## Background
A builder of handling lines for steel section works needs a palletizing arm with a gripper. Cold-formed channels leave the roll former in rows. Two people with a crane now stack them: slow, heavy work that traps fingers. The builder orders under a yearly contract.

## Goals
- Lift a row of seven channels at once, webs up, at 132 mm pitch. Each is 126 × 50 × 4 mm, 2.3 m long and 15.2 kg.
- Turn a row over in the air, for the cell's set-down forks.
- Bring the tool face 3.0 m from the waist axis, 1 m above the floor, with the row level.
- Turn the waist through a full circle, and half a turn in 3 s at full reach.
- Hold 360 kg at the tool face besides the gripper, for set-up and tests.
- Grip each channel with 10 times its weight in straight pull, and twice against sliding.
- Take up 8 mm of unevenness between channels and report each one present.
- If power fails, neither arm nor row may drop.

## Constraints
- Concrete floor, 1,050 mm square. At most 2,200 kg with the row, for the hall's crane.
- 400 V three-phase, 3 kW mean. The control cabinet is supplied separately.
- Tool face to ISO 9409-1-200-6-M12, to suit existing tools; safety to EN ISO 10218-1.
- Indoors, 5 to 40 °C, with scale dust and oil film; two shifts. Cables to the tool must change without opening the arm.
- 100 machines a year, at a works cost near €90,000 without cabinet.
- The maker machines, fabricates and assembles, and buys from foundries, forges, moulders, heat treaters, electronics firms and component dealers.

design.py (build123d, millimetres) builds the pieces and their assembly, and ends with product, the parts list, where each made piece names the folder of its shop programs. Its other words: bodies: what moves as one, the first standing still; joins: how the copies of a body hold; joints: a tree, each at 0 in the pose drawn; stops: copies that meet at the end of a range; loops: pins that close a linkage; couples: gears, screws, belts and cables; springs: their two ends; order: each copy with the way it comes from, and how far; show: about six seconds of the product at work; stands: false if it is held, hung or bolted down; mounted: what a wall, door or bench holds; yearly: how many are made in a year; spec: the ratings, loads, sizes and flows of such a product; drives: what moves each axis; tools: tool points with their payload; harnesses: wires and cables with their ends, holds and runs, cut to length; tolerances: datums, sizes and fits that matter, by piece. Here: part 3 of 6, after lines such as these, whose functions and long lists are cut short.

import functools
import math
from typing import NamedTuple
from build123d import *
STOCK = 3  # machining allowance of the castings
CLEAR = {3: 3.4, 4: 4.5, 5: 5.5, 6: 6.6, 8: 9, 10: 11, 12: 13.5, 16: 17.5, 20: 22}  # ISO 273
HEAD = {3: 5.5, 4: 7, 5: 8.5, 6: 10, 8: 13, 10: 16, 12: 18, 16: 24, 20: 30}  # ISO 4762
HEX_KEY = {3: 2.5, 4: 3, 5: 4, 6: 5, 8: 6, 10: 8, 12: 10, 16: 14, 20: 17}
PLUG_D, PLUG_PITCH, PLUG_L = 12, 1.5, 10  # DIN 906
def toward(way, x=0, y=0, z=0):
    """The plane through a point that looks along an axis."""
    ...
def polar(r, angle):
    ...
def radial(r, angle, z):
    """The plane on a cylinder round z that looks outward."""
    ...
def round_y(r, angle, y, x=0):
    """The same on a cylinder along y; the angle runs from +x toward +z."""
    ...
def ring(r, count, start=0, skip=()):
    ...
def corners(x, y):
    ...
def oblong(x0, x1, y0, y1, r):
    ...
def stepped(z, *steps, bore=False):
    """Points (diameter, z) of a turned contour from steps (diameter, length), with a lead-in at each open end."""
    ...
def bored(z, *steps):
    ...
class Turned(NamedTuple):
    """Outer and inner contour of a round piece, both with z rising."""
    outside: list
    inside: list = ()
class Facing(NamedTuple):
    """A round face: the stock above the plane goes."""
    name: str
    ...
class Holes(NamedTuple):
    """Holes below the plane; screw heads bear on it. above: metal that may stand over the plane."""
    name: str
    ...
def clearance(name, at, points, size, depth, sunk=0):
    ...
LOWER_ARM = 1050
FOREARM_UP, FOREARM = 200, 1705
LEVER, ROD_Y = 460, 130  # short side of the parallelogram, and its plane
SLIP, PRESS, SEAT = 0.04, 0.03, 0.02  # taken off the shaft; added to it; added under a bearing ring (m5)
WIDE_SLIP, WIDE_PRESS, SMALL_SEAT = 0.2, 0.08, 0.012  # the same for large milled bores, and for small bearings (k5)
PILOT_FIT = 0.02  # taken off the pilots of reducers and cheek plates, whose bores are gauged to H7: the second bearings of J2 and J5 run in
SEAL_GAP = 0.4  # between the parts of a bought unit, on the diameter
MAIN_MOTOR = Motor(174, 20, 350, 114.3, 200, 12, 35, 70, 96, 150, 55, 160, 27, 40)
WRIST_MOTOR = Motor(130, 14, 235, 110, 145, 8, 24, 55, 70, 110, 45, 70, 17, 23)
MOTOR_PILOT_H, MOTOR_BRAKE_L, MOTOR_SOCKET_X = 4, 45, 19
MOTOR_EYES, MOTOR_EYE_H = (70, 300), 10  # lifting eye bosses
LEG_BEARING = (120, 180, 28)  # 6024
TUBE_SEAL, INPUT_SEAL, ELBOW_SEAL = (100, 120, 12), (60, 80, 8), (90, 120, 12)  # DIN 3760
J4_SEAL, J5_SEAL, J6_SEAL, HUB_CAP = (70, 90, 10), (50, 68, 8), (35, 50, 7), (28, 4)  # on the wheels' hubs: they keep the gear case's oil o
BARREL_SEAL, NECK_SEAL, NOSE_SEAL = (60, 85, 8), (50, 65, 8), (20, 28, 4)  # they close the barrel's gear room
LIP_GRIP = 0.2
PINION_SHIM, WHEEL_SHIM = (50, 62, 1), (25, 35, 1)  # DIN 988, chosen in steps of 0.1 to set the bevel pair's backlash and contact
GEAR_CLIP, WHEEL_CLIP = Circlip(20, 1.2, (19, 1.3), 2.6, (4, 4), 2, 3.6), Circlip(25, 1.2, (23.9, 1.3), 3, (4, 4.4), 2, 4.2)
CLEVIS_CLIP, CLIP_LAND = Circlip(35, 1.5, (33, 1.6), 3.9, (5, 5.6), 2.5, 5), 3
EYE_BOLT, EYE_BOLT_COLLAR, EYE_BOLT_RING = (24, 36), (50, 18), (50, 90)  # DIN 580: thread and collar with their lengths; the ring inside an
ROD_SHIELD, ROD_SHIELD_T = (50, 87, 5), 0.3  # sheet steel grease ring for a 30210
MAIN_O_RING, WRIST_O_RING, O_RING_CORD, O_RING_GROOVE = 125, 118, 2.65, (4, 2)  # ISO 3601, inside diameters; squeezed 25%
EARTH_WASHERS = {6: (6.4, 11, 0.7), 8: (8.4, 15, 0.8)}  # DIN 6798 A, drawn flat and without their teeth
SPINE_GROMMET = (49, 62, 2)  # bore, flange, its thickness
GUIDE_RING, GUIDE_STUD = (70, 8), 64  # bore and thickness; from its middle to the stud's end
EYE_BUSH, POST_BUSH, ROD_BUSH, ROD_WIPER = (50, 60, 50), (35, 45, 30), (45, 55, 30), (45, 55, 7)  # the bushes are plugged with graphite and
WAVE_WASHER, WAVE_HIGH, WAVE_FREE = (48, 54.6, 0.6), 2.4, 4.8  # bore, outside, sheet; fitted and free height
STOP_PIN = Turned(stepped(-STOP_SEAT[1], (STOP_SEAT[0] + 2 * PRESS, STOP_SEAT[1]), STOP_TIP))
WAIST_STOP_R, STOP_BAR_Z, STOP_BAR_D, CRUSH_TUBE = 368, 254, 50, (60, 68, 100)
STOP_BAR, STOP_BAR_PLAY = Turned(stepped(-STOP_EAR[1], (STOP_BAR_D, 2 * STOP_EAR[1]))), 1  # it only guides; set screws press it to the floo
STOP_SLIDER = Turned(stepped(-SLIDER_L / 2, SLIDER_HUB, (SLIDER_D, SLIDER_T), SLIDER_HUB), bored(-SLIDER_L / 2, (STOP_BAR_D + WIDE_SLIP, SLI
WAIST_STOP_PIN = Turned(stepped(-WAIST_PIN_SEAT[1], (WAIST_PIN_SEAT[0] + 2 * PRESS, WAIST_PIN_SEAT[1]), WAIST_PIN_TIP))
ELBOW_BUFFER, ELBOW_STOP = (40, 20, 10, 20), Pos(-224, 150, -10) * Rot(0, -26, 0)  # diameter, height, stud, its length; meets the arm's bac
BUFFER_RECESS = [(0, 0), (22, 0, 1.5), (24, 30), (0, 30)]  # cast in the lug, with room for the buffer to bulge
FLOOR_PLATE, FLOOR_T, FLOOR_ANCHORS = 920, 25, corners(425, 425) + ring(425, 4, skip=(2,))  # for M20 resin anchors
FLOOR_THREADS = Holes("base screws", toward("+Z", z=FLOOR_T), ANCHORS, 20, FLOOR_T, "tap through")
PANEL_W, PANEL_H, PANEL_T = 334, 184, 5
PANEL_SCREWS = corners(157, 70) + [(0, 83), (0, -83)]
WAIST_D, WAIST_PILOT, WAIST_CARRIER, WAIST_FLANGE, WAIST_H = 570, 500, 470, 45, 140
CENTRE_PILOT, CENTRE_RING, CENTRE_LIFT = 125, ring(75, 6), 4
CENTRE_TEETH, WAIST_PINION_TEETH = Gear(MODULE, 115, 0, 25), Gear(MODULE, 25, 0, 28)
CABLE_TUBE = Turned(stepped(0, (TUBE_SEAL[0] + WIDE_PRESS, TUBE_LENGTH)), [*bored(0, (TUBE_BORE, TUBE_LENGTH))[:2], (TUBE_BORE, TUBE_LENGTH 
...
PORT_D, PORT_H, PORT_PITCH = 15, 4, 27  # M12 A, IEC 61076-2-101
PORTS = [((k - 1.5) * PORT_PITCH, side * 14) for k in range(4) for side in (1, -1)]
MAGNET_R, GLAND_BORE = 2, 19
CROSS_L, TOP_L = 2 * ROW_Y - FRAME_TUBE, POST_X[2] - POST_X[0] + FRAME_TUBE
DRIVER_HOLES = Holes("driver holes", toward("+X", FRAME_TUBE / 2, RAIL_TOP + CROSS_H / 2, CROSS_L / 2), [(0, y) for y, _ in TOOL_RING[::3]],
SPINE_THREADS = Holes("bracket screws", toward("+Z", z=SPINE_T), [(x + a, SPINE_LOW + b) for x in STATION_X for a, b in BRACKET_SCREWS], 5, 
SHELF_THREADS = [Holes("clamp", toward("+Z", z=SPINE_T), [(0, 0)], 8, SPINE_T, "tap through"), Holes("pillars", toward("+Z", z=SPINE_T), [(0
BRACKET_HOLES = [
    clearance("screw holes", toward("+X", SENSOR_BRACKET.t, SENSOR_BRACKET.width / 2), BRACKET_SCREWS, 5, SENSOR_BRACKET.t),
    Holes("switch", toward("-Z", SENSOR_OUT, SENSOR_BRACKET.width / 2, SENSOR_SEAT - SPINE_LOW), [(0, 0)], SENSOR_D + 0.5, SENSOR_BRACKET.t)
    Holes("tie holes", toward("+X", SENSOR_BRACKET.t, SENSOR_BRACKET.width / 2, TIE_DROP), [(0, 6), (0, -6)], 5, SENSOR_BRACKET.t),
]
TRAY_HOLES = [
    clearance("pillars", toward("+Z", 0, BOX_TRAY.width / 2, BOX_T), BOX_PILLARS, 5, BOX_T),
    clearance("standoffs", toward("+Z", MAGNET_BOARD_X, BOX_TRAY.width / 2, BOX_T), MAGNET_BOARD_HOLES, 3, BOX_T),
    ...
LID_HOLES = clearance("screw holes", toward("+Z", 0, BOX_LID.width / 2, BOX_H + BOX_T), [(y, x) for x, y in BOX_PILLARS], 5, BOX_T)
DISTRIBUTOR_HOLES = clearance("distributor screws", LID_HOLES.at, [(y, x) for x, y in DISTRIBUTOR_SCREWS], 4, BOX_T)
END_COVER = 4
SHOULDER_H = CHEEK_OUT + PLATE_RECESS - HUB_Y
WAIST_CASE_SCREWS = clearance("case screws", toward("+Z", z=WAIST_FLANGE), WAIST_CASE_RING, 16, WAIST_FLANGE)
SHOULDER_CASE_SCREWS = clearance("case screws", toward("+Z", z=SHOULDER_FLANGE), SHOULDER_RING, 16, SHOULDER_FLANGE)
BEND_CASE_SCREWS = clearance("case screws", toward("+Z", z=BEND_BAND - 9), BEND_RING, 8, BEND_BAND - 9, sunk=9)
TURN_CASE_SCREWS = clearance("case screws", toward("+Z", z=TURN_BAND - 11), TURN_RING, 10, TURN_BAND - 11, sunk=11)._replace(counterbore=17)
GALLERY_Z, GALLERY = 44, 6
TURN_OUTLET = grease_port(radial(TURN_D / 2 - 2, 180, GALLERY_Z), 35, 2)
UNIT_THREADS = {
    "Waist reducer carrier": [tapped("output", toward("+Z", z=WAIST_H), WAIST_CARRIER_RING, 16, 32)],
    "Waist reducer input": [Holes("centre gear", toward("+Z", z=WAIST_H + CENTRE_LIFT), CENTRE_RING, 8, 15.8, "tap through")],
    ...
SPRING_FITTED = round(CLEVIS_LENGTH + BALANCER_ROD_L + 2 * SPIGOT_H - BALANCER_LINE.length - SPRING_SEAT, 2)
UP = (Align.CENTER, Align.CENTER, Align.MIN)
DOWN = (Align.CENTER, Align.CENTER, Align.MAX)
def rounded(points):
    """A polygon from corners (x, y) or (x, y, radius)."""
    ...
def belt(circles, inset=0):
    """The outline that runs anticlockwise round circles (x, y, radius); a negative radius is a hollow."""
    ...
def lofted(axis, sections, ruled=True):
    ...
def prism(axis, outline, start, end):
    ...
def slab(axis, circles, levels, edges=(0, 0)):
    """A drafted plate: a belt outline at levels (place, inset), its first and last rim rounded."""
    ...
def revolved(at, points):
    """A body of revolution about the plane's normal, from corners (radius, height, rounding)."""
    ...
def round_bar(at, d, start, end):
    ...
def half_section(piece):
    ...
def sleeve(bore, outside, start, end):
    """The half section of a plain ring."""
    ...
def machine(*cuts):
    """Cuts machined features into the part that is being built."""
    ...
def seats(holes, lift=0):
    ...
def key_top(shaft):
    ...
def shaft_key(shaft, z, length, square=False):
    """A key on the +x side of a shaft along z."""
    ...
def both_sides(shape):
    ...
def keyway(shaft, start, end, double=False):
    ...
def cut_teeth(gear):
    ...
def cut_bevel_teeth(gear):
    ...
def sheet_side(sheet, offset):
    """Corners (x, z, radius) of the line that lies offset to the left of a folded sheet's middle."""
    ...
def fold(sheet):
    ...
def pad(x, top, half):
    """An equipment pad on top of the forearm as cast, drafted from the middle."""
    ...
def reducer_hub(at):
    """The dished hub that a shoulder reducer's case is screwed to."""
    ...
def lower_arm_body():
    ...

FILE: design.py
@functools.cache
def lower_arm_rooms():
    near, far = CHANNEL_HALF + ARM_WALL, ARM_HALF - ARM_WALL
    with BuildPart() as rooms:
        # the balancer's channel, the fork, and the gap between the legs
        rows = [(200, 108), *[(z, front - 4) for z, _, front in ARM_SHAFT[:3]], (900, 80)]
        add(lofted("Z", [(z, rounded(oblong(-150, floor, -CHANNEL_HALF, CHANNEL_HALF, 20))) for z, floor in rows]))
        inside = EAR_IN + STOCK
        add(prism("X", rounded([(0, CROTCH, 300), (inside, CROTCH + 8, 105), (inside, 1160), (-inside, 1160), (-inside, CROTCH + 8, 105)]), -140, 140))
        add(prism("X", rounded([(-HUB_BACK, -215), (LEG_IN, -215), (LEG_IN, 270, 40), (-120, 270, 40), (-HUB_BACK, 212)]), -215, 215))
        add([revolved(at.offset(EAR_IN - EAR_OUT - STOCK), [(0, 0), (82, 0), (88, 10), (0, 10)]) for at in EAR_FACES], mode=Mode.SUBTRACT)
        add(revolved(ARM_HEAD_CLAMP.at, [(0, 0), (12, 0), (22, -30), (0, -30)]), mode=Mode.SUBTRACT)
        # the hollow columns, and the windows that carry their cores
        for side, foot in ((1, (300, 148)), (-1, (290, far))):
            rows = [(foot[0], -82, 110, near, foot[1]), *[(z, rear + ARM_WALL - 4, front - ARM_WALL + 2, near, far) for z, rear, front in ARM_SHAFT[:3]], (862, -76, 82, near + 6, far)]
            add(lofted("Z", [(z, rounded(oblong(x0, x1, *sorted((side * y0, side * y1)), 14))) for z, x0, x1, y0, y1 in rows]))
            add(lofted("Z", [(z, rounded(oblong(-22, x1, *sorted((side * y0, side * (far - 1))), 10))) for z, x1, y0 in ((850, 78, near + 10), (935, 60, 160))]))
            add([round_bar(toward("+Y", 10, side * (CHANNEL_HALF + 6), z), 90, -20, 20) for z in (450, 740)])
        add([round_bar(at, EAR_CORE, -80, 15) for at in EAR_FACES])
        add(round_bar(toward("+Y"), 166, LEG_IN - 5, LEG_OUT + 15))
    return rooms.part


def make_lower_arm():
    with BuildPart() as arm:
        add(lower_arm_body())
        add(lower_arm_rooms(), mode=Mode.SUBTRACT)
        machine(*LOWER_ARM_CUTS)
    return arm.part


def fork_block(up):
    """The inner lug and its bridge; up is 1 where the rod stands on the pin, -1 where it hangs from it."""
    return slab("Y", [(x - LEVER, up * z, r) for x, z, r in FORK_LUG], [(FORK_IN - STOCK, 3), (HUB_BACK + 8, 1)], (5, 0))


def fork_slot(up):
    half = ROD_STACK / 2
    with BuildPart() as slot:
        add(prism("Y", rounded([(x - LEVER, up * z, r) for x, z, r in FORK_SLOT]), ROD_Y - half - 4, ROD_Y + half + 4))
        add(revolved(toward("+Y", -LEVER, ROD_Y + half - STOCK), [(0, 0), (34, 0), (39, 10), (0, 10)]), mode=Mode.SUBTRACT)
    return slot.part


@functools.cache
def crank_body():
    hub, dish = reducer_hub(toward("+Y", y=HUB_Y))
    stub, end = LEG_BEARING[0] / 2 + STOCK, LEG_OUT - LEG_BEARING[2] - STOCK
    with BuildPart() as body:
        add(hub)
        add(slab("Y", CRANK_BLADE, [(HUB_BACK, -1), (CRANK_OUT - 2, 0.5)], (0, 8)))
        add(revolved(toward("+Y", -LEVER), [(0, 190), (LUG_R - 1.5, 190), (LUG_R - 3, CRANK_OUT + STOCK), (0, CRANK_OUT + STOCK)]))
        add(fork_block(1))
        add(revolved(toward("+Y"), [(0, end), (stub, end), (stub + 1, LEG_OUT - STOCK), (68, LEG_OUT - STOCK), (70, LEG_OUT + 8, 6), (110, HUB_BACK + 1), (0, HUB_BACK + 1)]))
        add(dish, mode=Mode.SUBTRACT)
    return body.part


def crank_rooms():
    return fork_slot(1) + revolved(toward("+Y"), [(0, 95), (42, 95), (38, 168, 15), (0, 168)])


def make_crank():
    with BuildPart() as crank:
        add(crank_body())
        add(crank_rooms(), mode=Mode.SUBTRACT)
        machine(*CRANK_CUTS)
    return crank.part


def rod_body():
    neck, half = ROD_DEEP / 2 + 150, ROD_EYE_W / 2 + STOCK
    outline = [(0, 0, 58), (neck, 90, -150), (neck, LOWER_ARM - 90, -150), (0, LOWER_ARM, 58), (-neck, LOWER_ARM - 90, -150), (-neck, 90, -150)]
    with BuildPart() as body:
        add(slab("Y", outline, [(-ROD_WIDE / 2, 1), (0, 0), (ROD_WIDE / 2, 1)], (7, 7)))
        for z in (0, LOWER_ARM):
            add(revolved(toward("+Y", z=z), [(0, -half), (ROD_EYE_R - 1, -half), (ROD_EYE_R, 0), (ROD_EYE_R - 1, half), (0, half)]))
            add(revolved(toward("+Y", z=z), [(0, -40), (41, -40), (39.5, 0), (41, 40), (0, 40)]), mode=Mode.SUBTRACT)
    return body.part


def make_rod():
    with BuildPart() as rod:
        add(rod_body())
        machine(*ROD_CUTS)
    return rod.part


@functools.cache
def elbow_housing_body():
    rear, front = HOUSING_REAR - STOCK, MID_FLANGE + STOCK
    with BuildPart() as body:
        add(revolved(on_forearm("+X", 0), [(0, rear - 3), (CASE_R, rear), (CASE_R, -55, 5), (104, -52, 15), (106, 200, 900), (TUBE_R, 480, 900), (TUBE_R, 770, 60), (116, MID_FLANGE - FLANGE_T - 1, 12),
                                           (MID_R, MID_FLANGE - FLANGE_T, 5), (MID_R, front), (0, front + 3)]))
        add(lofted("Z", [(z, rounded([(x0 - 4, 0, 300), (x0, -half, 20), (x1, -half, r), (x1 + 6, 0, 60), (x1, half, r), (x0, half, 20)])) for z, x0, x1, half, r in HAUNCH], ruled=False))
        saddle = [(-y, z, r) for y, z, r in BELLY[:0:-1]] + BELLY
        add(Solid.make_loft([Wire.make_circle(r, Plane((0, y, z), x_dir=(0, 0, 1), z_dir=(0, 1, 0))) for y, z, r in saddle]))
        web = slab("Y", LEVER_WEB, [(y, 0) for y in LEVER_WEB_Y], (6, 6)) - prism("X", rounded(LEVER_WEB_SLOPE), rear - 10, HOUSING_LEG_R)
        lever = lofted("X", [(x, rounded(oblong(*row, 9))) for x, *row in LEVER_ROWS], ruled=False) + web
        add(lever - revolved(on_forearm("-X", HOUSING_REAR), LEVER_RELIEF))
        add(revolved(toward("+Y", -LEVER), [(0, 160), (LUG_R + 1.5, 160), (LUG_R + 0.5, FORK_OUT + STOCK + 1, 3), (0, FORK_OUT + STOCK + 1)]))
        add(fork_block(-1))
        lug = prism("Y", belt(STOP_LUG), 0, LEVER)
        for side in STOP_LUG_SIDES:
            lug = lug.split(side, Keep.BOTTOM)
            lug = lug.fillet(5, lug.faces().filter_by(side).edges())
        relief = round_bar(toward("+Y", BAR_RELIEF[0], 0, BAR_RELIEF[1]), BAR_D + 14, 0, BAR_LENGTH / 2 + 4)
        add(lug - relief - revolved(BUFFER_SEAT.at, BUFFER_RECESS))
        add(slab("Y", [(at.position.X, at.position.Z, 13) for at in seats(LEVER_PAD)], [(FORK_OUT - 15, -2), (LEVER_PAD.at.origin.Y, 0)], (0, 2)))
        add([slab("Y", SIDE_BOSS, [(side * (SIDE_BOSS_Y - 22), -6), (side * SIDE_BOSS_Y, 0)], (0, 5)) for side in (1, -1)])
        add([pad(x, FOREARM_UP + h, PAD_W / 2) for x, h in FOREARM_PADS])
        add([revolved(seat.at, [(0, 0), (11, 0, 2), (22, -10), (0, -10)]) for seat in SLEEVE_SEATS])
    return body.part


@functools.cache
def elbow_housing_rooms():
    bore = TUBE_R - TUBE_WALL
    with BuildPart() as rooms:
        add(revolved(on_forearm("+X", 0), [(0, -110), (HUB_CORE / 2, -110), (HUB_CORE / 2, HUB_FRONT), (92, HUB_FRONT + 2, 12), (94, 200, 900), (bore, 480, 900), (bore, MID_FLANGE + 25), (0, MID_FLANGE + 25)]))
        add(lofted("Z", [(z, rounded(oblong(-40, x1, -half, half, r))) for z, x1, half, r in ((78, 95, 122, 40), (140, 155, 104, 60), (190, 190, 80, 60))]))
        outline, half = BELLY_ROOM
        add(slab("Y", outline, [(-half, 14), (-half / 2, 3), (0, 0), (half / 2, 3), (half, 14)], (12, 12)))
        add(fork_slot(-1))
    return rooms.part


def make_elbow_housing():
    with BuildPart() as housing:
        add(elbow_housing_body())
        add(elbow_housing_rooms(), mode=Mode.SUBTRACT)
        machine(*ELBOW_HOUSING_CUTS)
    return housing.part


def extension_body():
    rear, front = MID_FLANGE - STOCK, ROLL_FLANGE + STOCK
    rear_seat, front_seat = MID_FLANGE + FLANGE_T + 2, ROLL_FLANGE - FLANGE_T - 2
    with BuildPart() as body:
        add(revolved(toward("+X"), [(0, rear - 9), (100, rear - 6), (102, rear - 2), (MID_R, rear), (MID_R, rear_seat, 4), (116, rear_seat + 1, 8), (TUBE_R, 915, 60), (TUBE_R, 1250, 90), (118, front_seat - 1, 4),
                                    (ROLL_R, front_seat, 4), (ROLL_R, front), (0, front + 3)]))
        add([pad(x, h, PAD_W / 2) for x, h in EXTENSION_PADS])
    return body.part


def extension_rooms():
    bore = TUBE_R - TUBE_WALL
    return revolved(toward("+X"), [(0, MID_FLANGE - 30), (bore, MID_FLANGE - 30), (bore, 1255, 90), (103, 1320, 20), (103, ROLL_FLANGE + 25), (0, ROLL_FLANGE + 25)])


def make_extension():
    with BuildPart() as extension:
        add(extension_body())
        add(extension_rooms(), mode=Mode.SUBTRACT)
        machine(*EXTENSION_CUTS)
    return extension.part

def gear_case_body():
    rear = -CASE_DEPTH - STOCK
    with BuildPart() as body:
        add(slab("Z", CASE_OUTLINE, [(rear, 0), (-1, 2)], (0, 12)))
        add(slab("Z", CASE_LOBES, [(rear, 0), (CASE_WALL - CASE_DEPTH + 2, 1)], (0, 4)))
        x, y, z = DRESS_CLAMP.at.origin
        add(slab("Z", oblong(x - 9, x + 9, y - 10, y - 3, 3), [(rear, 0), (z + 13, 0)], (0, 2)))
        top = CASE_SPIGOT - 1 + STOCK
        add(revolved(Plane.XY, [(0, -12), (CASE_R - 0.2, -12), (CASE_R - 0.6, STOCK), (CASE_PILOT / 2 + 4, STOCK), (CASE_PILOT / 2 + STOCK, top), (0, top)]))
    return body.part


def gear_case_rooms():
    floor, roof = CASE_WALL - CASE_DEPTH, -7
    with BuildPart() as rooms:
        add(round_bar(Plane.XY, CASE_MOUTH, floor, 20))
        for outline in (*map(rounded, CASE_ROOMS), belt([(0, 0, 40), (*OIL_DRAIN, 9)])):
            add(prism("Z", outline, floor, roof))
        add([round_bar(at, PINION_HOLE, -CASE_WALL, 15) for at in CASE_MOTOR_SEATS])
    return rooms.part


def make_gear_case():
    with BuildPart() as case:
        add(gear_case_body())
        add(gear_case_rooms(), mode=Mode.SUBTRACT)
        machine(*GEAR_CASE_CUTS)
    return case.part


@functools.cache
def wrist_body_body():
    rear, seat, top, end = NECK_END - 4 - STOCK, NECK_END + NECK_FLANGE_T + 2, BARREL_FACE + 4 + STOCK, BARREL_END - STOCK
    with BuildPart() as body:
        add(lofted("X", [(NECK_START + k * NECK_STEP, rounded([(-w, 0, 20), (1.5 - w, -h, r - 3), (w - 1.5, -h, r - 3), (w, 0, 20), (w - 1.5, h, r - 3), (1.5 - w, h, r - 3)])) for k, (w, h, r) in enumerate(NECK)], ruled=False))
        add(revolved(toward("+Y"), [(0, -top), (BARREL_R, -top), (BARREL_R, BARREL_SEAT - 5, NECK_BLEND + 4), (BARREL_FLANGE_R, BARREL_SEAT - 4, 8), (BARREL_FLANGE_R, top), (0, top + 3)]))
        fillet([edge for edge in body.edges(Select.NEW) if edge.center().X < 0], NECK_BLEND)
        add(revolved(toward("+Y"), [(0, end - 2), (2 * BARREL_R, end + 2), (2 * BARREL_R, -top), (0, -top)]), mode=Mode.SUBTRACT)
        add(revolved(toward("+X"), [(0, rear - 3), (NECK_FLANGE_R, rear), (NECK_FLANGE_R, seat, 9), (0, seat + 3)]))
        add(round_y(BARREL_PAD_R, BARREL_HOLES_ANGLE, 0) * slab("Z", [(-y, 0, 9) for y in BARREL_HOLES_Y], [(-6, -3), (0, 0)], (0, 1.5)))
        x, high, half = NECK_PAD
        add(prism("Y", rounded(oblong(x - 10, x + 10, -half, half, 4)), -high, 14 - high))
    return body.part


def wrist_body_rooms():
    with BuildPart() as rooms:
        add(revolved(toward("+Y"), [(0, BARREL_END - 20), (39, BARREL_END - 20), (39, -31), (BARREL_ROOM, -31), (BARREL_ROOM, BARREL_FACE + 25), (0, BARREL_FACE + 25)]))
        add(round_bar(toward("+X"), NECK_CORE, NECK_END - 25, -20))
    return rooms.part


def make_wrist_body():
    with BuildPart() as wrist:
        add(wrist_body_body())
        add(wrist_body_rooms(), mode=Mode.SUBTRACT)
        machine(*WRIST_BODY_CUTS)
    return wrist.part


@functools.cache
def tilt_housing_body():
    out = TILT_HALF + STOCK

    def front_wall(y, half):
        face = TILT_FACE + 2 * STOCK - abs(y) / 45
        return rounded([(face, -half, 4), (face, half, 4), (136, half, 6), (126, half - 14, 10), (112, half - 54, 30), (112, 54 - half, 30), (126, 14 - half, 10), (136, -half, 6)])

    with BuildPart() as body:
        add(lofted("Y", [(y, front_wall(y, half)) for y, half in TILT_FRONT]))
        add(slab("Y", TILT_PLATE, [(TILT_IN, 0), (out, 1)], (5, 0)))
        add(slab("Y", TILT_CASE, [(-out, 1), (-TILT_IN, 0)], (0, 6)))
        add(slab("Y", [(0, 0, 73), (CROSS_X - 10, 0, 48)], [(-TILT_IN - 1, 0), (TILT_BOSS, 6)], (0, 4)))
        add(slab("Y", [(CROSS_X, 0, CROSS_BOSS_R), (138, -28, 11), (138, 28, 11)], [(TILT_BOSS - 2, 0), (-7, 0)], (0, 7)))
        x, y, z = TILT_PAD
        add(slab("Y", oblong(x - 4, x + 4, z + 4, z + 36, 4), [(y - 20, 0.4), (y + 20, -0.4)], (2, 0)))
        for side, x, r, low, high in TILT_BLENDS:
            blend = rounded([(x, side * TILT_IN, r), (x + 14, side * (TILT_IN - 50)), (x + 16, side * (TILT_IN + 4)), (x - 28, side * (TILT_IN + 4)), (x - 28, side * TILT_IN)])
            add([prism("Z", blend, up * low, up * high) for up in (1, -1)])
    return body.part


def tilt_housing_rooms():
    return round_bar(toward("+Y"), BEND_PILOT - 2 * STOCK, TILT_IN - 5, TILT_HALF + 15)


def make_tilt_housing():
    with BuildPart() as housing:
        add(tilt_housing_body())
        add(tilt_housing_rooms(), mode=Mode.SUBTRACT)
        machine(*TILT_HOUSING_CUTS)
    return housing.part


def wrist_cap_body():
    r = BEND_D / 2
    with BuildPart() as body:
        add(revolved(Plane.XY, [(0, -STOCK), (r + 1, -STOCK), (r, 9, 3), (r - 7, 11, 3), (r - 12, 42, 14), (55, WRIST_CAP_H, 120), (0, WRIST_CAP_H)]))
        x = WRIST_CAP_RING[0][0]
        boss = slab("Z", [(x, 0, 9), (x - 8, 19, 4), (x - 8, -19, 4)], [(2, -1), (33, 0)], (0, 1))
        add([Rot(0, 0, 360 * k / len(WRIST_CAP_RING)) * boss for k in range(len(WRIST_CAP_RING))])
        add(revolved(CAP_BOSS, [(0, 0), (9, 0, 1.5), (11, -12), (0, -12)]))
    return body.part


def wrist_cap_rooms():
    r = BEND_PILOT / 2 - STOCK
    room = revolved(Plane.XY, [(0, -9), (r + 0.5, -9), (r - 1, 33, 8), (55, WRIST_CAP_H - 9, 100), (0, WRIST_CAP_H - 9)])
    x, y, top = CAP_BOSS.origin
    return room - slab("Z", [(x, y, 9), (1.25 * x, 1.25 * y, 8)], [(top - 22, 0), (top, -2)], (3, 0))


def make_wrist_cap():
    with BuildPart() as cap:
        add(wrist_cap_body())
        add(wrist_cap_rooms(), mode=Mode.SUBTRACT)
        machine(*WRIST_CAP_CUTS)
    return cap.part


# ---------------------------------------------------------------- turned pieces and gears


def turned_piece(contour, *cuts):
    with BuildPart() as piece:
        revolve(half_section(contour), Axis.Z)
        machine(*cuts)
    return piece.part


def spur_gear(contour, teeth, shaft=None, *cuts, double=False):
    with BuildPart() as gear:
        revolve(half_section(contour), Axis.Z)
        cut_teeth(teeth)
        if shaft:
            add(keyway(shaft, contour.inside[0][1], contour.inside[-1][1], double), mode=Mode.SUBTRACT)
        machine(*cuts)
    return gear.part


def bevel_gear(contour, teeth, shaft, key_from):
    with BuildPart() as gear:
        revolve(half_section(contour), Axis.Z)
        cut_bevel_teeth(teeth)
        add(keyway(shaft, key_from, contour.inside[-1][1], double=True), mode=Mode.SUBTRACT)
    return gear.part


def make_cable_tube():
    return turned_piece(CABLE_TUBE)


def make_centre_gear():
    return spur_gear(CENTRE_GEAR, CENTRE_TEETH, None, CENTRE_GEAR_SCREWS)


def make_waist_pinion():
    return spur_gear(WAIST_PINION, WAIST_PINION_TEETH, MAIN_MOTOR.shaft, WAIST_PINION_SCREW)


def make_stop_pin():
    return turned_piece(STOP_PIN)


def make_waist_stop_pin():
    return turned_piece(WAIST_STOP_PIN)


def make_crush_tube():
    return make_plain_ring(CRUSH_TUBE)


def make_stop_bar():
    return turned_piece(STOP_BAR)


def make_stop_slider():
    return turned_piece(STOP_SLIDER)


def make_cone_spacer():
    return turned_piece(CONE_SPACER)


def make_cross_bar():
    return turned_piece(CROSS_BAR, *CROSS_BAR_CUTS)


def make_bar_spacer():
    return turned_piece(BAR_SPACER)


def make_upper_pin():
    return turned_piece(UPPER_PIN, rod_pin_screws(FORK_OUT))


def make_lower_pin():
    return turned_piece(LOWER_PIN, rod_pin_screws(CRANK_OUT))


def make_upper_pin_cap():
    return turned_piece(UPPER_CAP, UPPER_CAP_SCREWS)


def make_lower_pin_cap():
    return turned_piece(LOWER_CAP, LOWER_CAP_SCREWS)


def make_elbow_stub():
    return turned_piece(ELBOW_STUB, STUB_PULLER)


def make_elbow_cap():
    return turned_piece(ELBOW_CAP, ELBOW_CAP_SCREWS)


def make_j4_wheel():
    return spur_gear(J4_WHEEL, WHEEL_TEETH[0], J4_TUBE[0], double=True)


def make_j5_wheel():
    return spur_gear(J5_WHEEL, WHEEL_TEETH[1], J5_TUBE[0], double=True)


def make_j6_wheel():
    return spur_gear(J6_WHEEL, WHEEL_TEETH[2], J6_ROD, double=True)


def make_j4_pinion():
    return spur_gear(PINIONS[0], PINION_TEETH[0], WRIST_MOTOR.shaft, PINION_SCREWS[0])


def make_j5_pinion():
    return spur_gear(PINIONS[1], PINION_TEETH[1], WRIST_MOTOR.shaft, PINION_SCREWS[1])


def make_j6_pinion():
    return spur_gear(PINIONS[2], PINION_TEETH[2], WRIST_MOTOR.shaft, PINION_SCREWS[2])


def shaft_seats(shaft):
    """Diameter, start and end of what is ground on a drive shaft."""
    ground = [(GEAR_CLIP.groove[0], z, z + J6_GROOVE_W) for z in shaft.grooves]
    for z, steps in ((0, shaft.rear), (shaft.length - sum(length for _, length in shaft.front), shaft.front)):
        for d, length in steps:
            ground.append((d, z, z + length))
            z += length
    return ground


def drive_shaft(shaft):
    with BuildPart() as piece:
        revolve(sleeve(shaft.bore, shaft.d, 0, shaft.length), Axis.Z)
        for d, start, end in shaft_seats(shaft):
            revolve(sleeve(d, shaft.d + 2, start, end), Axis.Z, mode=Mode.SUBTRACT)
        for keys, z in shaft.keys:
            add(both_sides(shaft_key(keys.shaft, z, keys.seat)), mode=Mode.SUBTRACT)
    return piece.part


def make_j4_shaft():
    return drive_shaft(J4_SHAFT)


def make_j5_shaft():
    return drive_shaft(J5_SHAFT)


def make_j6_shaft():
    return drive_shaft(J6_SHAFT)


def make_mitre_gear():
    return bevel_gear(MITRE, MITRE_TEETH, J6_ROD, MITRE_FACE)


def make_bevel_pinion():
    return bevel_gear(BEVEL_PINION, BEVEL_PINION_TEETH, J5_TUBE[0], -NECK_END - PINION_SOCKET)


def make_bevel_wheel():
    return bevel_gear(BEVEL_WHEEL, BEVEL_WHEEL_TEETH, WHEEL_KEYS.shaft, BEVEL_FACE)


def make_mitre_shim():
    return turned_piece(MITRE_SHIM)


def make_neck_sleeve():
    return turned_piece(NECK_SLEEVE)


def make_bearing_cartridge():
    return turned_piece(CARTRIDGE)


def make_cross_shaft():
    with BuildPart() as shaft:
        revolve(half_section(CROSS_SHAFT), Axis.Z)
        cut_bevel_teeth(MITRE_TEETH)
        add(both_sides(shaft_key(J6_ROD, CROSS_KEYS, GEAR_KEYS.seat)), mode=Mode.SUBTRACT)
    return shaft.part


def make_wrist_spur_gear():
    return spur_gear(SPUR_GEAR, SPUR, J6_ROD, double=True)


def make_idler():
    return spur_gear(IDLER, SPUR)


def make_idler_pin():
    return turned_piece(IDLER_PIN)


def make_tool_flange():
    return turned_piece(TOOL_FLANGE, *TOOL_FLANGE_CUTS)


# ---------------------------------------------------------------- balancer


def make_balancer_can():
    with BuildPart() as can:
        revolve(sleeve(CAN_BORE, CAN_D, 0, CAN_LENGTH), Axis.Z)
        machine(*CAN_HOLES)
    return can.part


def make_balancer_lid():
    return turned_piece(CAN_LID, JACKING_HOLES)


def make_balancer_guide():
    return turned_piece(CAN_GUIDE, *GUIDE_THREADS)


def make_balancer_piston():
    return turned_piece(PISTON)


def make_balancer_rod():
    return turned_piece(BALANCER_ROD)


def make_balancer_eye():
    with BuildPart() as eye:
        extrude(rounded(EYE_OUTLINE), EYE_BUSH[2] / 2, both=True)
        machine(EYE_BORE)
    return eye.part


def coil_spring(size, length):
    outside, wire, _ = size
    with BuildPart() as spring:
        revolve(sleeve(outside - 2 * wire, outside, 0, length), Axis.Z)
    return spring.part


def make_outer_spring():
    return coil_spring(OUTER_SPRING, SPRING_FITTED)


def make_inner_spring():
    return coil_spring(INNER_SPRING, SPRING_FITTED - 2 * SPIGOT_H)


# ---------------------------------------------------------------- covers, panel and boards


def drilled_plate(outline, t, *holes):
    """A flat piece from an outline and sets of holes (diameter, points)."""
    with BuildPart() as plate:
        with BuildSketch():
            add(outline)
            for d, points in holes:
                with Locations(*points):
                    Circle(d / 2, mode=Mode.SUBTRACT)
        extrude(amount=t)
    return plate.part


def centred(length, width, r):
    return oblong(-length / 2, length / 2, -width / 2, width / 2, r)


def shifted(points, by):
    return [(x + by[0], y + by[1]) for x, y in points]


def make_floor_plate():
    with BuildPart() as plate:
        add(drilled_plate(rounded(centred(FLOOR_PLATE, FLOOR_PLATE, 30)), FLOOR_T, (26, FLOOR_ANCHORS)))
        machine(FLOOR_THREADS)
    return plate.part


def make_loom_bracket():
    with BuildPart() as bracket:
        add(drilled_plate(rounded(LOOM_BRACKET), LOOM_BRACKET_T, (CLEAR[10], LOOM_SCREWS)))
        machine(LOOM_THREADS)
    return bracket.part


def make_sleeve_bracket():
    with BuildPart() as bracket:
        extrude(belt(SLEEVE_BRACKET), SLEEVE_BRACKET_T, dir=(0, 0, 1))
        machine(*SLEEVE_BRACKET_HOLES)
    return bracket.part


def make_connector_panel():
    with BuildPart() as panel:
        add(drilled_plate(rounded(centred(PANEL_W, PANEL_H, 8)), PANEL_T, (CLEAR[6], PANEL_SCREWS)))
        with BuildSketch():
            with Locations(*PANEL_SOCKETS):
                RectangleRounded(*PANEL_CUTOUT, 2)
            with Locations(*shifted([BATTERY_PLUG], BATTERY_AT)):
                RectangleRounded(*BATTERY_WINDOW, 2)
        extrude(amount=PANEL_T, mode=Mode.SUBTRACT)
        machine(*PANEL_THREADS)
    return panel.part


def make_battery_cover():
    width, height, depth = BATTERY_COVER
    with BuildPart() as cover:
        extrude(rounded(centred(width, height, 7)), depth)
        fillet(cover.edges().group_by(Axis.Z)[-1], 3)
        extrude(rounded(centred(width - 2 * BATTERY_COVER_WALL, height - 2 * BATTERY_COVER_WALL, 5)), depth - BATTERY_COVER_WALL, mode=Mode.SUBTRACT)
        with Locations(*BATTERY_COVER_SCREWS):
            Cylinder(5.5, depth - 1, align=UP)
            Cylinder(CLEAR[4] / 2, depth, align=UP, mode=Mode.SUBTRACT)
    return cover.part


def make_battery_board():
    return drilled_plate(rounded(centred(*BATTERY_BOARD, 0)), BOARD_T, (3.2, BATTERY_STANDOFFS), (3.3, HOLDER_HOLES))


def make_magnet_board():
    return drilled_plate(rounded(centred(*MAGNET_BOARD, 0)), BOARD_T, (3.2, MAGNET_BOARD_HOLES), (3, SOCKET_PEGS))


def make_motor_guard():
    with BuildPart() as guard:
        fold(GUARD)
        machine(GUARD_SCREWS)
    return guard.part


def make_hood():
    with BuildPart() as hood:
        fold(HOOD)
        machine(*HOOD_HOLES)
    return hood.part


def make_hood_back():
    return drilled_plate(rounded(sheet_side(HOOD, HOOD_T / 2)[::-1]), HOOD_BACK_T, (HOOD_CLAMP.d, HOOD_CLAMP.points + HOOD_SPARES))


def make_side_cover():
    with BuildPart() as cover:
        extrude(belt(COVER_OUTLINE), COVER_T)
        fillet(cover.edges().group_by(Axis.Z)[-1], COVER_EDGE)
        machine(*COVER_CUTS)
    return cover.part


# ---------------------------------------------------------------- gripper


def make_adapter():
    return turned_piece(ADAPTER, *ADAPTER_CUTS)


def make_spine_plate():
    with BuildPart() as plate:
        add(drilled_plate(rounded([(ADAPTER_T, SPINE_LOW), (SPINE_END, SPINE_LOW), (SPINE_END, SPINE_TIP), (ADAPTER_T, SPINE_ROOT)]), SPINE_T, (CABLE_HOLE_D, [(x, CABLE_HOLE_Z) for x in CABLE_HOLES])))
        with BuildSketch():
            with Locations(*[(x, RAIL_TOP + CROSS_H / 2 + 0.25) for x in POST_X[::2]]):
                RectangleRounded(FRAME_TUBE + 0.5, CROSS_H + 0.5, FRAME_R)
        extrude(amount=SPINE_T, mode=Mode.SUBTRACT)
        machine(SPINE_THREADS)
    return plate.part


def make_end_plate():
    return drilled_plate(rounded(oblong(-SPINE_Y - 14, SPINE_Y + 14, SPINE_LOW, SPINE_TIP, 4)), END_T)


def make_shelf():
    with BuildPart() as shelf:
        extrude(rounded(centred(SHELF_W, 2 * SPINE_Y - SPINE_T - 0.4, 1)), SPINE_T)
        machine(*SHELF_THREADS)
    return shelf.part


def square_tube(width, height, length, *cuts):
    with BuildPart() as tube:
        with BuildSketch():
            RectangleRounded(width, height, FRAME_R)
            RectangleRounded(width - 2 * FRAME_WALL, height - 2 * FRAME_WALL, FRAME_R - FRAME_WALL, mode=Mode.SUBTRACT)
        extrude(amount=length)
        machine(*cuts)
    return tube.part


def make_cross_tube():
    return square_tube(FRAME_TUBE, CROSS_H, CROSS_L, DRIVER_HOLES)

def make_top_tube():
    return square_tube(FRAME_TUBE, FRAME_TUBE, TOP_L)


def make_frame_post():
    return square_tube(FRAME_TUBE, FRAME_TUBE, POST_H)


def make_tube_cap():
    return drilled_plate(rounded(centred(FRAME_TUBE - 1, FRAME_TUBE - 1, FRAME_R)), FRAME_WALL, (4, [(0, 0)]))  # the hole vents the tube


def make_magnet_rail():
    with BuildPart() as rail:
        with BuildSketch():
            add(rounded(oblong(*RAIL_X, -RAIL_W / 2, RAIL_W / 2, 6)))
            with Locations(*[(x + LEAD_AT[0], -RAIL_W / 2) for x in STATION_X]):
                SlotCenterToCenter(RAIL_W + 2 * LEAD_AT[1], LEAD_NOTCH, rotation=90, mode=Mode.SUBTRACT)
        extrude(amount=RAIL_T)
        machine(RAIL_BUSHES)
    return rail.part


def make_magnet_body():
    with BuildPart() as body:
        extrude(rounded(centred(*MAGNET[:2], MAGNET_R)), -MAGNET[2])
        machine(*MAGNET_CUTS)
    return body.part


def make_magnet_pole():
    with BuildPart() as pole:
        extrude(rounded(centred(*POLE[:2], MAGNET_R)), -POLE[2])
        machine(POLE_THREAD)
    return pole.part


def make_stem():
    return turned_piece(STEM)


def make_stem_spring():
    return coil_spring(STEM_SPRING, STEM_ROOM)


def make_sensor_bracket():
    with BuildPart() as bracket:
        fold(SENSOR_BRACKET)
        machine(*BRACKET_HOLES)
    return bracket.part


def make_box_tray():
    with BuildPart() as tray:
        fold(BOX_TRAY)
        machine(*TRAY_HOLES)
    return tray.part


def make_box_lid():
    with BuildPart() as lid:
        fold(BOX_LID)
        machine(LID_HOLES, DISTRIBUTOR_HOLES)
    return lid.part


# ---------------------------------------------------------------- bought parts and units


def hexagon(across_flats, start, end):
    return prism("Z", rounded(ring(across_flats / math.sqrt(3), 6)), start, end)


def make_screw(size, length):
    with BuildPart() as screw:
        r, head = size / 2, HEAD[size] / 2
        revolve(Plane.XZ * rounded([(0, -length), (r - 0.6, -length), (r, 0.6 - length), (r, 0), (head, 0), (head, 0.9 * size), (head - 0.09 * size, size), (0, size)]), Axis.Z)
        add(hexagon(HEX_KEY[size], 0.45 * size, size), mode=Mode.SUBTRACT)
    return screw.part


def make_set_screw():
    with BuildPart() as screw:
        revolve(half_section(Turned(stepped(-10, (6, 10)))), Axis.Z)
        add(hexagon(3, -3.5, 0), mode=Mode.SUBTRACT)
    return screw.part


def make_nut(size, across_flats, height):
    with BuildPart() as nut:
        add(hexagon(across_flats, 0, height))
        Cylinder(size / 2, height, align=UP, mode=Mode.SUBTRACT)
    return nut.part


def make_standoff(size, across_flats, height, stud):
    with BuildPart() as standoff:
        add(hexagon(across_flats, 0, height))
        Cylinder(size / 2, stud, align=DOWN)
        with Locations((0, 0, height)):
            Cylinder(size / 2, 2 * size, align=DOWN, mode=Mode.SUBTRACT)
    return standoff.part


def make_key(keys):
    with BuildPart() as key:
        add(Pos(-key_top(keys.shaft), 0, 0) * shaft_key(keys.shaft, 0, keys.length, keys.square))
    return key.part


def make_bush(size, flange=None):
    with BuildPart() as bush:
        revolve(sleeve(size[0], size[1] + SEAT, 0, size[2]), Axis.Z)  # sold oversize (r6) for an H7 hole
        if flange:
            revolve(sleeve(size[0], flange[0], -flange[1], 0), Axis.Z)
    return bush.part


def make_plain_ring(size):
    with BuildPart() as band:
        revolve(sleeve(size[0], size[1], 0, size[2]), Axis.Z)
    return band.part


def make_rod_wiper():
    bore, outside, width = ROD_WIPER
    with BuildPart() as wiper:
        revolve(Plane.XZ * rounded([(bore / 2, 0), (bore / 2 + 1, 0), (bore / 2 + 3, 2), (outside / 2, 2), (outside / 2, width), (bore / 2 + 1.5, width), (bore / 2, 2)]), Axis.Z)
    return wiper.part


def make_elbow_buffer():
    d, height, stud, length = ELBOW_BUFFER
    with BuildPart() as buffer:
        Cylinder(d / 2, height, align=UP)
        fillet(buffer.edges().group_by(Axis.Z)[-1], 3)
        Cylinder(stud / 2, length, align=DOWN)
    return buffer.part


def make_wave_washer():
    """Three waves, drawn 0.2 into the ring that they press."""
    bore, outside, t = WAVE_WASHER
    rims = [Edge.make_spline([(*polar(d / 2, a), (WAVE_HIGH + 0.2 - t) * math.cos(math.radians(1.5 * a)) ** 2) for a in range(0, 360, 10)], periodic=True) for d in (bore, outside)]
    with BuildPart() as washer:
        extrude(Face.make_surface_from_curves(*rims), t, dir=(0, 0, 1))
    return washer.part


def make_o_ring(inside):
    """z = 0 is the face that squeezes it."""
    with BuildPart() as seal:
        with Locations((0, 0, -O_RING_GROOVE[1] / 2)):
            Torus((inside + O_RING_CORD) / 2, O_RING_CORD / 2)
    return seal.part


def make_rod_shield():
    """Clamped behind the inner ring; its lip runs on the outer ring's face."""
    bore, outside, height = ROD_SHIELD
    with BuildPart() as shield:
        revolve(sleeve(bore, outside, 0, ROD_SHIELD_T), Axis.Z)
        revolve(sleeve(outside - 2 * ROD_SHIELD_T, outside, ROD_SHIELD_T - height, 0), Axis.Z)
    return shield.part


def make_spine_grommet():
    bore, flange, t = SPINE_GROMMET
    with BuildPart() as grommet:
        revolve(sleeve(bore, flange, 0, t), Axis.Z)
        revolve(sleeve(bore, CABLE_HOLE_D + 0.6, -SPINE_T, 0), Axis.Z)
    return grommet.part


def make_box_seal():
    """A foam gasket inside the lid, which the tray's edges squeeze by a third."""
    half, inside, foot = (BOX_L + BOX_T) / 2, BOX_W / 2 - BOX_T, BOX_LID.line[0][1]
    width, t = BOX_SEAL
    with BuildPart() as seal:
        add(prism("X", rounded([(-inside, foot), (inside, foot), (inside, BOX_H, BOX_T), (-inside, BOX_H, BOX_T)]), -half, half))
        Box(2 * half, 2 * (inside - t), BOX_H - t, align=UP, mode=Mode.SUBTRACT)
        with Locations((0, 0, foot + width)):
            Box(2 * (half - width), BOX_W, BOX_H, align=UP, mode=Mode.SUBTRACT)
    return seal.part


def make_lock_washer(size):
    bore, outside, t = EARTH_WASHERS[size]
    with BuildPart() as washer:
        revolve(sleeve(bore, outside, 0, t), Axis.Z)
    return washer.part


def make_lip_seal(size):
    """Its back lies on z = 0, and its lip is drawn into the shaft that it grips."""
    r, outside, width = size[0] / 2, (size[1] + WIDE_PRESS) / 2, size[2]
    t = min(1, (outside - r) / 6)
    with BuildPart() as seal:
        revolve(Plane.XZ * rounded([(r + t, 0), (outside, 0), (outside, width), (outside - 2 * t, width), (outside - 2 * t, 2 * t), (r + 3 * t, 2 * t), (r + 3 * t, width - t), (r + t, width - t), (r - LIP_GRIP, width - 2 * t)]), Axis.Z)
    return seal.part


def make_hub_cap():
    d, width = HUB_CAP
    return turned_piece(Turned(stepped(0, (d + WIDE_PRESS, width)), bored(0, (d - 3, width - 1), (0, 1))))


def make_shim(size):
    return make_plain_ring((size[0] + 0.1, *size[1:]))


def make_screw_plug():
    """The thread's taper is left out"""
    with BuildPart() as plug:
        revolve(half_section(Turned(stepped(-PLUG_L, (PLUG_D, PLUG_L)))), Axis.Z)
        add(hexagon(6, -5, 0), mode=Mode.SUBTRACT)
    return plug.part


def make_breather():
    with BuildPart() as breather:
        revolve(half_section(Turned(stepped(-PLUG_L, (PLUG_D, PLUG_L), (10, 8), (15, 7)), bored(-PLUG_L, (5, PLUG_L + 8), (0, 7)))), Axis.Z)
        add(hexagon(17, 0, 6) - round_bar(Plane.XY, 5, 0, 6))
    return breather.part


def make_eye_bolt():
    (d, length), (collar, height), (inside, outside) = EYE_BOLT, EYE_BOLT_COLLAR, EYE_BOLT_RING
    with BuildPart() as bolt:
        revolve(half_section(Turned([(d - 4, -length), (d, 2 - length), (d, 0), (collar, 0), (collar, 8), (12, height)])), Axis.Z)
        with Locations(toward("+Y", z=outside / 2 + 1)):
            Torus((outside + inside) / 4, (outside - inside) / 4)
    return bolt.part


def make_outer_ring(size):
    bore, outside, width = size
    pitch, ball = (bore + outside) / 4, min((outside - bore) * 0.14, width * 0.3)
    with BuildPart() as race:
        revolve(half_section(Turned(stepped(0, (outside, width)), [(2 * pitch + ball, 0), (2 * pitch + ball, width)])), Axis.Z)
        with Locations((0, 0, width / 2)):
            Torus(pitch, ball + 0.1, mode=Mode.SUBTRACT)
    return race.part


def make_inner_ring(size):
    """The inner ring with its caged balls."""
    bore, outside, width = size
    pitch, ball = (bore + outside) / 4, min((outside - bore) * 0.14, width * 0.3)
    with BuildPart() as race:
        revolve(half_section(Turned([(2 * pitch - ball, 0), (2 * pitch - ball, width)], bored(0, (bore, width)))), Axis.Z)
        with Locations((0, 0, width / 2)):
            Torus(pitch, ball)
    return race.part


def make_motor_stator(motor):
    """Flange, octagonal stator frame and the two angled sockets."""
    half = motor.square / 2
    cut = half * 0.42
    with BuildPart() as stator:
        extrude(rounded(centred(motor.square, motor.square, 12)), motor.flange)
        extrude(rounded([(a * x, b * y, 4) for a, b in corners(1, 1) for x, y in ((half, cut), (cut, half))[::a * b]]), motor.length)
        Cylinder((motor.pilot - SLIP) / 2, MOTOR_PILOT_H, align=DOWN)
        for side, d in ((1, motor.plug + 3), (-1, 16)):
            with Locations((side * MOTOR_SOCKET_X, -half - motor.socket_up, motor.socket_at)):
                Cylinder(d / 2, 36, align=DOWN)
                with Locations((0, motor.socket_up / 2, -10)):
                    Box(d - 2, motor.socket_up + 2, 24, align=DOWN)
        if motor is MAIN_MOTOR:
            for z in MOTOR_EYES:
                add(round_bar(toward("+Y", 0, half, z), 26, -1, MOTOR_EYE_H))
                add(round_bar(toward("+Y", 0, half + MOTOR_EYE_H, z), 8, -18, 0), mode=Mode.SUBTRACT)
        with Locations(*motor.holes):
            Cylinder(CLEAR[motor.bolt] / 2, motor.flange, align=UP, mode=Mode.SUBTRACT)
        add(round_bar(Plane.XY, motor.shaft + 0.2, -MOTOR_PILOT_H, motor.length), mode=Mode.SUBTRACT)
        add(round_bar(Plane.XY, motor.rotor + 2, motor.flange + 14, motor.length), mode=Mode.SUBTRACT)
        add(round_bar(Plane.XY, motor.cap - 16, motor.length - MOTOR_BRAKE_L, motor.length), mode=Mode.SUBTRACT)
    return stator.part


def make_motor_rotor(motor):
    with BuildPart() as rotor:
        revolve(half_section(Turned(stepped(-motor.shaft_length, (motor.shaft + SMALL_SEAT, motor.shaft_length + motor.length + 12)))), Axis.Z)  # k6: the pinions are shrunk on
        add(round_bar(Plane.XY, motor.rotor, motor.flange + 14.2, motor.length - MOTOR_BRAKE_L - 0.2))
        add(shaft_key(motor.shaft, -motor.shaft_length / 2 - 4, motor.shaft_length - 14))
    return rotor.part


def make_motor_brake(motor):
    with BuildPart() as brake:
        revolve(sleeve(motor.shaft + 0.2, motor.cap - 16, motor.length - MOTOR_BRAKE_L, motor.length), Axis.Z)
    return brake.part


def make_motor_encoder(motor):
    with BuildPart() as encoder:
        extrude(Pos(0, 0, motor.length) * rounded([(x, y, 10) for x, y in ring(motor.cap / 2, 10)]), motor.cap_length)
        fillet(encoder.edges().group_by(Axis.Z)[-1], 5)
        add(round_bar(Plane.XY, motor.cap + 8, motor.length, motor.length + 8))
        add(round_bar(Plane.XY, motor.shaft + 0.2, motor.length, motor.length + 13), mode=Mode.SUBTRACT)
    return encoder.part


def make_waist_case():
    contour = Turned(stepped(-55, (486, 41), (WAIST_PILOT - PILOT_FIT, 14), (WAIST_D, WAIST_FLANGE), (504, 80)), bored(-55, (440, 30), (460, 120), (440, 30)))
    return turned_piece(contour, WAIST_CASE_SCREWS)


def make_waist_carrier():
    contour = Turned(stepped(-55, (440 - SEAL_GAP, 30.2), (460 - SEAL_GAP, 119.6), (440 - SEAL_GAP, 30.7), (WAIST_CARRIER - PILOT_FIT, 14.5)), bored(-55, (130, 183), (172, 12)))
    return turned_piece(contour, *UNIT_THREADS["Waist reducer carrier"], Holes("grease way", toward("+Z", z=WAIST_H), ring(125, 3, 90), 16, WAIST_H + 55))


def make_waist_input():
    contour = Turned(stepped(60, (130 - SEAL_GAP, 68.2), (170, WAIST_H + CENTRE_LIFT - 128.2), (CENTRE_PILOT - SLIP, 8)), bored(60, (108, 92)))
    return turned_piece(contour, *UNIT_THREADS["Waist reducer input"])


def make_shoulder_case():
    back = -SHOULDER_DEEP - END_COVER
    contour = Turned(stepped(back, (312, -back - 12), (SHOULDER_PILOT - PILOT_FIT, 12), (SHOULDER_D, SHOULDER_FLANGE), (SHOULDER_PILOT, 24)), bored(back, (0, END_COVER - 0.5), (280, 20.5), (296, 66), (280, 20)))
    return turned_piece(contour, SHOULDER_CASE_SCREWS)


def make_shoulder_carrier():
    contour = Turned(stepped(-SHOULDER_DEEP, (280 - SEAL_GAP, 20.2), (296 - SEAL_GAP, 65.6), (280 - SEAL_GAP, 20.7), (SHOULDER_CARRIER - PILOT_FIT, SHOULDER_H - 74.5)), bored(-SHOULDER_DEEP, (36 + SEAL_GAP, 31.8), (INPUT_SEAL[0] + SEAL_GAP, SHOULDER_H + 0.2)))
    return turned_piece(contour, *UNIT_THREADS["Shoulder reducer carrier"], Holes("grease way", toward("+Z", z=SHOULDER_H), ring(GREASE_WAY, 2), 6, SHOULDER_H + SHOULDER_DEEP))


def make_shoulder_input():
    top = SHOULDER_H + PLATE_BOSS - PLATE_RECESS - MOTOR_PILOT_H - 0.3
    with BuildPart() as gear:
        revolve(half_section(Turned(stepped(-SHOULDER_DEEP, (36, SHOULDER_DEEP), (INPUT_SEAL[0], top)), bored(-SHOULDER_DEEP, (0, SHOULDER_DEEP + top - 67), (MAIN_MOTOR.shaft + SLIP, 67)))), Axis.Z)
        add(keyway(MAIN_MOTOR.shaft, top - 67, top), mode=Mode.SUBTRACT)
    return gear.part


def gallery(d, bore):
    """The ways by which grease passes between a carrier's rim and its bore."""
    return [Facing("gallery", toward("+Z", z=GALLERY_Z - GALLERY / 2), d + 1, d - 2 * GALLERY, GALLERY), *[Holes("grease way", radial(d / 2, a, GALLERY_Z), [(0, 0)], 5, (d - bore) / 2 + 1) for a in (0, 180)]]


def make_roll_case():
    contour = Turned(stepped(-14, (ROLL_PILOT - PILOT_FIT, 14), (ROLL_D, ROLL_BAND)), bored(-14, (208, 20), (224, 62), (208, 20)))
    return turned_piece(contour, *UNIT_THREADS["Roll reducer case"])


def make_roll_carrier():
    contour = Turned(stepped(-14, (208 - SEAL_GAP, 20.2), (224 - SEAL_GAP, 61.6), (208 - SEAL_GAP, 20.4), (ROLL_CARRIER - PILOT_FIT, 6.8)), bored(-14, (76, 43.8), (90, 50.4), (NECK_SEAL[1], 14.8)))
    return turned_piece(contour, *UNIT_THREADS["Roll reducer carrier"], *gallery(224, 90))


def make_roll_input():
    with BuildPart() as gear:
        revolve(half_section(Turned(stepped(-30, (76 - SEAL_GAP, 60), (90 - SEAL_GAP, 50)), bored(-30, (J4_TUBE[0], 46), (J4_TUBE[1], 64)))), Axis.Z)
        add(keyway(J4_TUBE[0], -30, 16, double=True), mode=Mode.SUBTRACT)
    return gear.part


def make_bend_case():
    contour = Turned(stepped(-18, (BEND_PILOT - PILOT_FIT, 18), (BEND_D, BEND_BAND), (BEND_PILOT - PILOT_FIT, 5), (200, BEND_TOP + END_COVER - BEND_BAND - 5)),
                     bored(-18, (BEND_CARRIER + SEAL_GAP, 4), (176, 12), (190, 42), (176, 15.2), (56, 1.3), (20, END_COVER - 1.5)))  # grease enters from the wrist cap
    return turned_piece(contour, BEND_CASE_SCREWS, clearance("cap screws", toward("+Z", z=BEND_BAND), WRIST_CAP_RING, 8, BEND_BAND))


def make_bend_carrier():
    face = BARREL_FACE - TILT_HALF
    contour = Turned(stepped(face, (BEND_CARRIER - PILOT_FIT, 21.8), (176 - SEAL_GAP, 12.4), (190 - SEAL_GAP, 41.6), (176 - SEAL_GAP, 15.2)), bored(face, (25.2, 30), (40, 30), (25.2, 31)))
    return turned_piece(contour, *UNIT_THREADS["Bend reducer carrier"], Holes("grease way", toward("+Z", z=BEND_TOP), ring(22, 3), 8, BEND_TOP - face))


def make_bend_input():
    d, seat, groove = WHEEL_KEYS.shaft, BEVEL_FACE - TILT_HALF, WHEEL_CLIP.groove
    with BuildPart() as shaft:
        revolve(half_section(Turned(stepped(seat - groove[1] - CLIP_LAND - 1, (d - SLIP, CLIP_LAND + 1), groove, (d + SEAT, BEVEL_BACK - BEVEL_FACE + WHEEL_SHIM[2]), (32, 10), (25, 32.2), (40 - SEAL_GAP, 29.6), (25, 31)))), Axis.Z)
        add(both_sides(shaft_key(d, WHEEL_KEYS_Z - TILT_HALF, WHEEL_KEYS.seat)), mode=Mode.SUBTRACT)
    return shaft.part


def make_turn_case():
    contour = Turned(stepped(-3, (TURN_PILOT - PILOT_FIT, 3), (TURN_D, TURN_BAND), (184, 11)), bored(-3, (130, 15), (TURN_CARRIER, 62), (130, 15)))
    return turned_piece(contour, TURN_CASE_SCREWS, TURN_OUTLET)


def make_turn_carrier():
    contour = Turned(stepped(-2, (130 - SEAL_GAP, 14.2), (TURN_CARRIER - SEAL_GAP, 61.6), (130 - SEAL_GAP, 15.4), (TURN_CARRIER - PILOT_FIT, 5.8)), bored(-2, (26.2, 22), (36, 30), (HUB_CAP[0] - 2, 45 - HUB_CAP[1]), HUB_CAP))  # an anvil backs the input through this bore while its gear goes on
    return turned_piece(contour, *UNIT_THREADS["Turn reducer carrier"], *gallery(TURN_CARRIER, 36), Holes("grease way", toward("-Z", z=-2), ring(26, 2), GALLERY, GALLERY_Z + GALLERY),
                        Holes("dowel", toward("+Z", z=TURN_H), CARRIER_DOWEL_AT, CARRIER_DOWEL[0], CARRIER_DOWEL[1] / 2))


def make_carrier_dowel():
    """The upper half is relieved to two lands, which face along y."""
    d, length = CARRIER_DOWEL
    rhombus = [(side * x, side * y) for side in (1, -1) for x, y in ((DOWEL_LAND / 2, -d / 2 - 0.1), (0.4 * d, 0), (DOWEL_LAND / 2, d / 2 + 0.1))]
    with BuildPart() as pin:
        add(round_bar(Plane.XY, d + SMALL_SEAT, 0, length / 2))
        add(round_bar(Plane.XY, d - SMALL_SEAT, length / 2, length) & prism("Z", rounded(rhombus), 0, length))
    return pin.part


def make_turn_input():
    apex = CROSS_X - TILT_FACE
    with BuildPart() as shaft:
        revolve(half_section(Turned(stepped(apex + MITRE_TIP, (J6_ROD - SLIP, MITRE_GROOVE - MITRE_TIP), GEAR_CLIP.groove, (J6_ROD + SMALL_SEAT, MITRE_BACK - MITRE_FACE), (26, 25.2), (36 - SEAL_GAP, 29.6)))), Axis.Z)
        add(both_sides(shaft_key(J6_ROD, apex + MITRE_KEYS, GEAR_KEYS.length, square=True)))
    return shaft.part


def make_clevis():
    """The pin lies along y at the origin, the thread points up."""
    half = CLEVIS_SIDE / 2
    with BuildPart() as clevis:
        add(prism("Y", rounded([(-half, -44, 30), (half, -44, 30), (half, 100), (-half, 100)]), -half, half))
        add(round_bar(Plane.XY, 60, 100, CLEVIS_LENGTH))
        add(prism("Z", rounded(centred(2 * CLEVIS_SIDE, half, 0)), -50, CLEVIS_LENGTH / 2), mode=Mode.SUBTRACT)
        add(round_bar(toward("+Y"), POST_BUSH[0], -half, half), mode=Mode.SUBTRACT)
        add(round_bar(Plane.XY, CLEVIS_THREAD, CLEVIS_LENGTH / 2, CLEVIS_LENGTH), mode=Mode.SUBTRACT)
    return clevis.part


def make_clevis_pin():
    d = POST_BUSH[0] - SLIP
    return turned_piece(Turned(stepped(-CLEVIS_SIDE / 2 - 5, (44, 5), (d, CLEVIS_SIDE + 0.1), CLEVIS_CLIP.groove, (d, 4))))


def make_clamp(bore, stud):
    """A rubber-lined pipe clamp round the x axis, its M8 stud pointing down."""
    with BuildPart() as clamp:
        add(round_bar(toward("+X"), bore + 7, -10, 10))
        Box(18, bore + 22, 6)
        add(hexagon(13, -bore / 2 - 9, 0))
        Cylinder(4, stud, align=DOWN)
        add(round_bar(toward("+X"), bore, -11, 11), mode=Mode.SUBTRACT)
    return clamp.part


def make_sleeve_guide():
    """A guide ring round the x axis, rounded inside so that the sleeve slides; its M8 stud points down."""
    bore, thick = GUIDE_RING
    with BuildPart() as guide:
        add(revolved(toward("+X"), oblong(bore / 2, bore / 2 + thick, -10, 10, thick / 2 - 0.5)))
        add([hexagon(13, -bore / 2 - thick - 5, -bore / 2 - 3), round_bar(toward("-Z"), 8, bore / 2 + 3, GUIDE_STUD)])
    return guide.part


def make_loom_clamp():
    """Both halves, closed round the cables, which run along y."""
    length, width, height = LOOM_CLAMP
    with BuildPart() as clamp:
        add(drilled_plate(rounded(centred(length, width, 4)), height, (CLEAR[10], LOOM_CLAMP_SCREWS)))
        add(round_bar(toward("+Y", z=height / 2), LOOM_BORE, -width, width), mode=Mode.SUBTRACT)
    return clamp.part


def make_pulse_socket():
    """z = 0 is the outside of the wall."""
    size, across_flats, barrel, height = PULSE_SOCKET
    with BuildPart() as socket:
        revolve(half_section(Turned(stepped(-10, (size, 10), (barrel, height)), bored(-10, (0, 14), (barrel - 3, height - 4)))), Axis.Z)
        add([hexagon(across_flats, 0, 3), round_bar(Plane.XY, barrel - 7, 0, height)])
    return socket.part


def make_panel_socket():
    width, height = PANEL_CUTOUT
    with BuildPart() as socket:
        add(drilled_plate(rounded(centred(*PANEL_SOCKET, 4)), 5, (CLEAR[4], PANEL_SOCKET_SCREWS)))
        extrude(rounded(centred(PANEL_SOCKET[0], PANEL_SOCKET_COLLAR, 5)), 28)
        add(prism("Z", rounded(centred(width - 1, height - 1, 3)), -PANEL_T - 2, 0))
        add(prism("Z", rounded(centred(width, height, 3)), 12, 28), mode=Mode.SUBTRACT)
        with Locations((0, 0, 12)):
            with GridLocations(9, 7, 3, 14):
                Box(2, 2, 10, align=UP)
    return socket.part


def make_distributor():
    """Eight ports on top, each with its lamp, the last one capped; the trunk's port is in the rear end."""
    length, width, height = DISTRIBUTOR
    with BuildPart() as block:
        extrude(rounded(centred(length, width, 8)), height)
        chamfer(block.edges().group_by(Axis.Z)[-1], 1.5)
        with Locations([(x, y, height) for x, y in PORTS]):
            Cylinder(PORT_D / 2, PORT_H, align=UP)
        with Locations([(x + 9, y / 4, height) for x, y in PORTS]):
            Cylinder(1.5, 1, align=UP)
        add([Pos(*PORTS[-1]) * hexagon(11, height, height + PORT_H + 5), round_bar(toward("-X", -length / 2, 0, height / 2), 12, 0, 12)])
        with Locations([(x, y, height + PORT_H) for x, y in PORTS[:-1]]):
            Cylinder(6, 8, align=DOWN, mode=Mode.SUBTRACT)
        with Locations(DISTRIBUTOR_SCREWS):
            Cylinder(CLEAR[4] / 2, height, align=UP, mode=Mode.SUBTRACT)
    return block.part
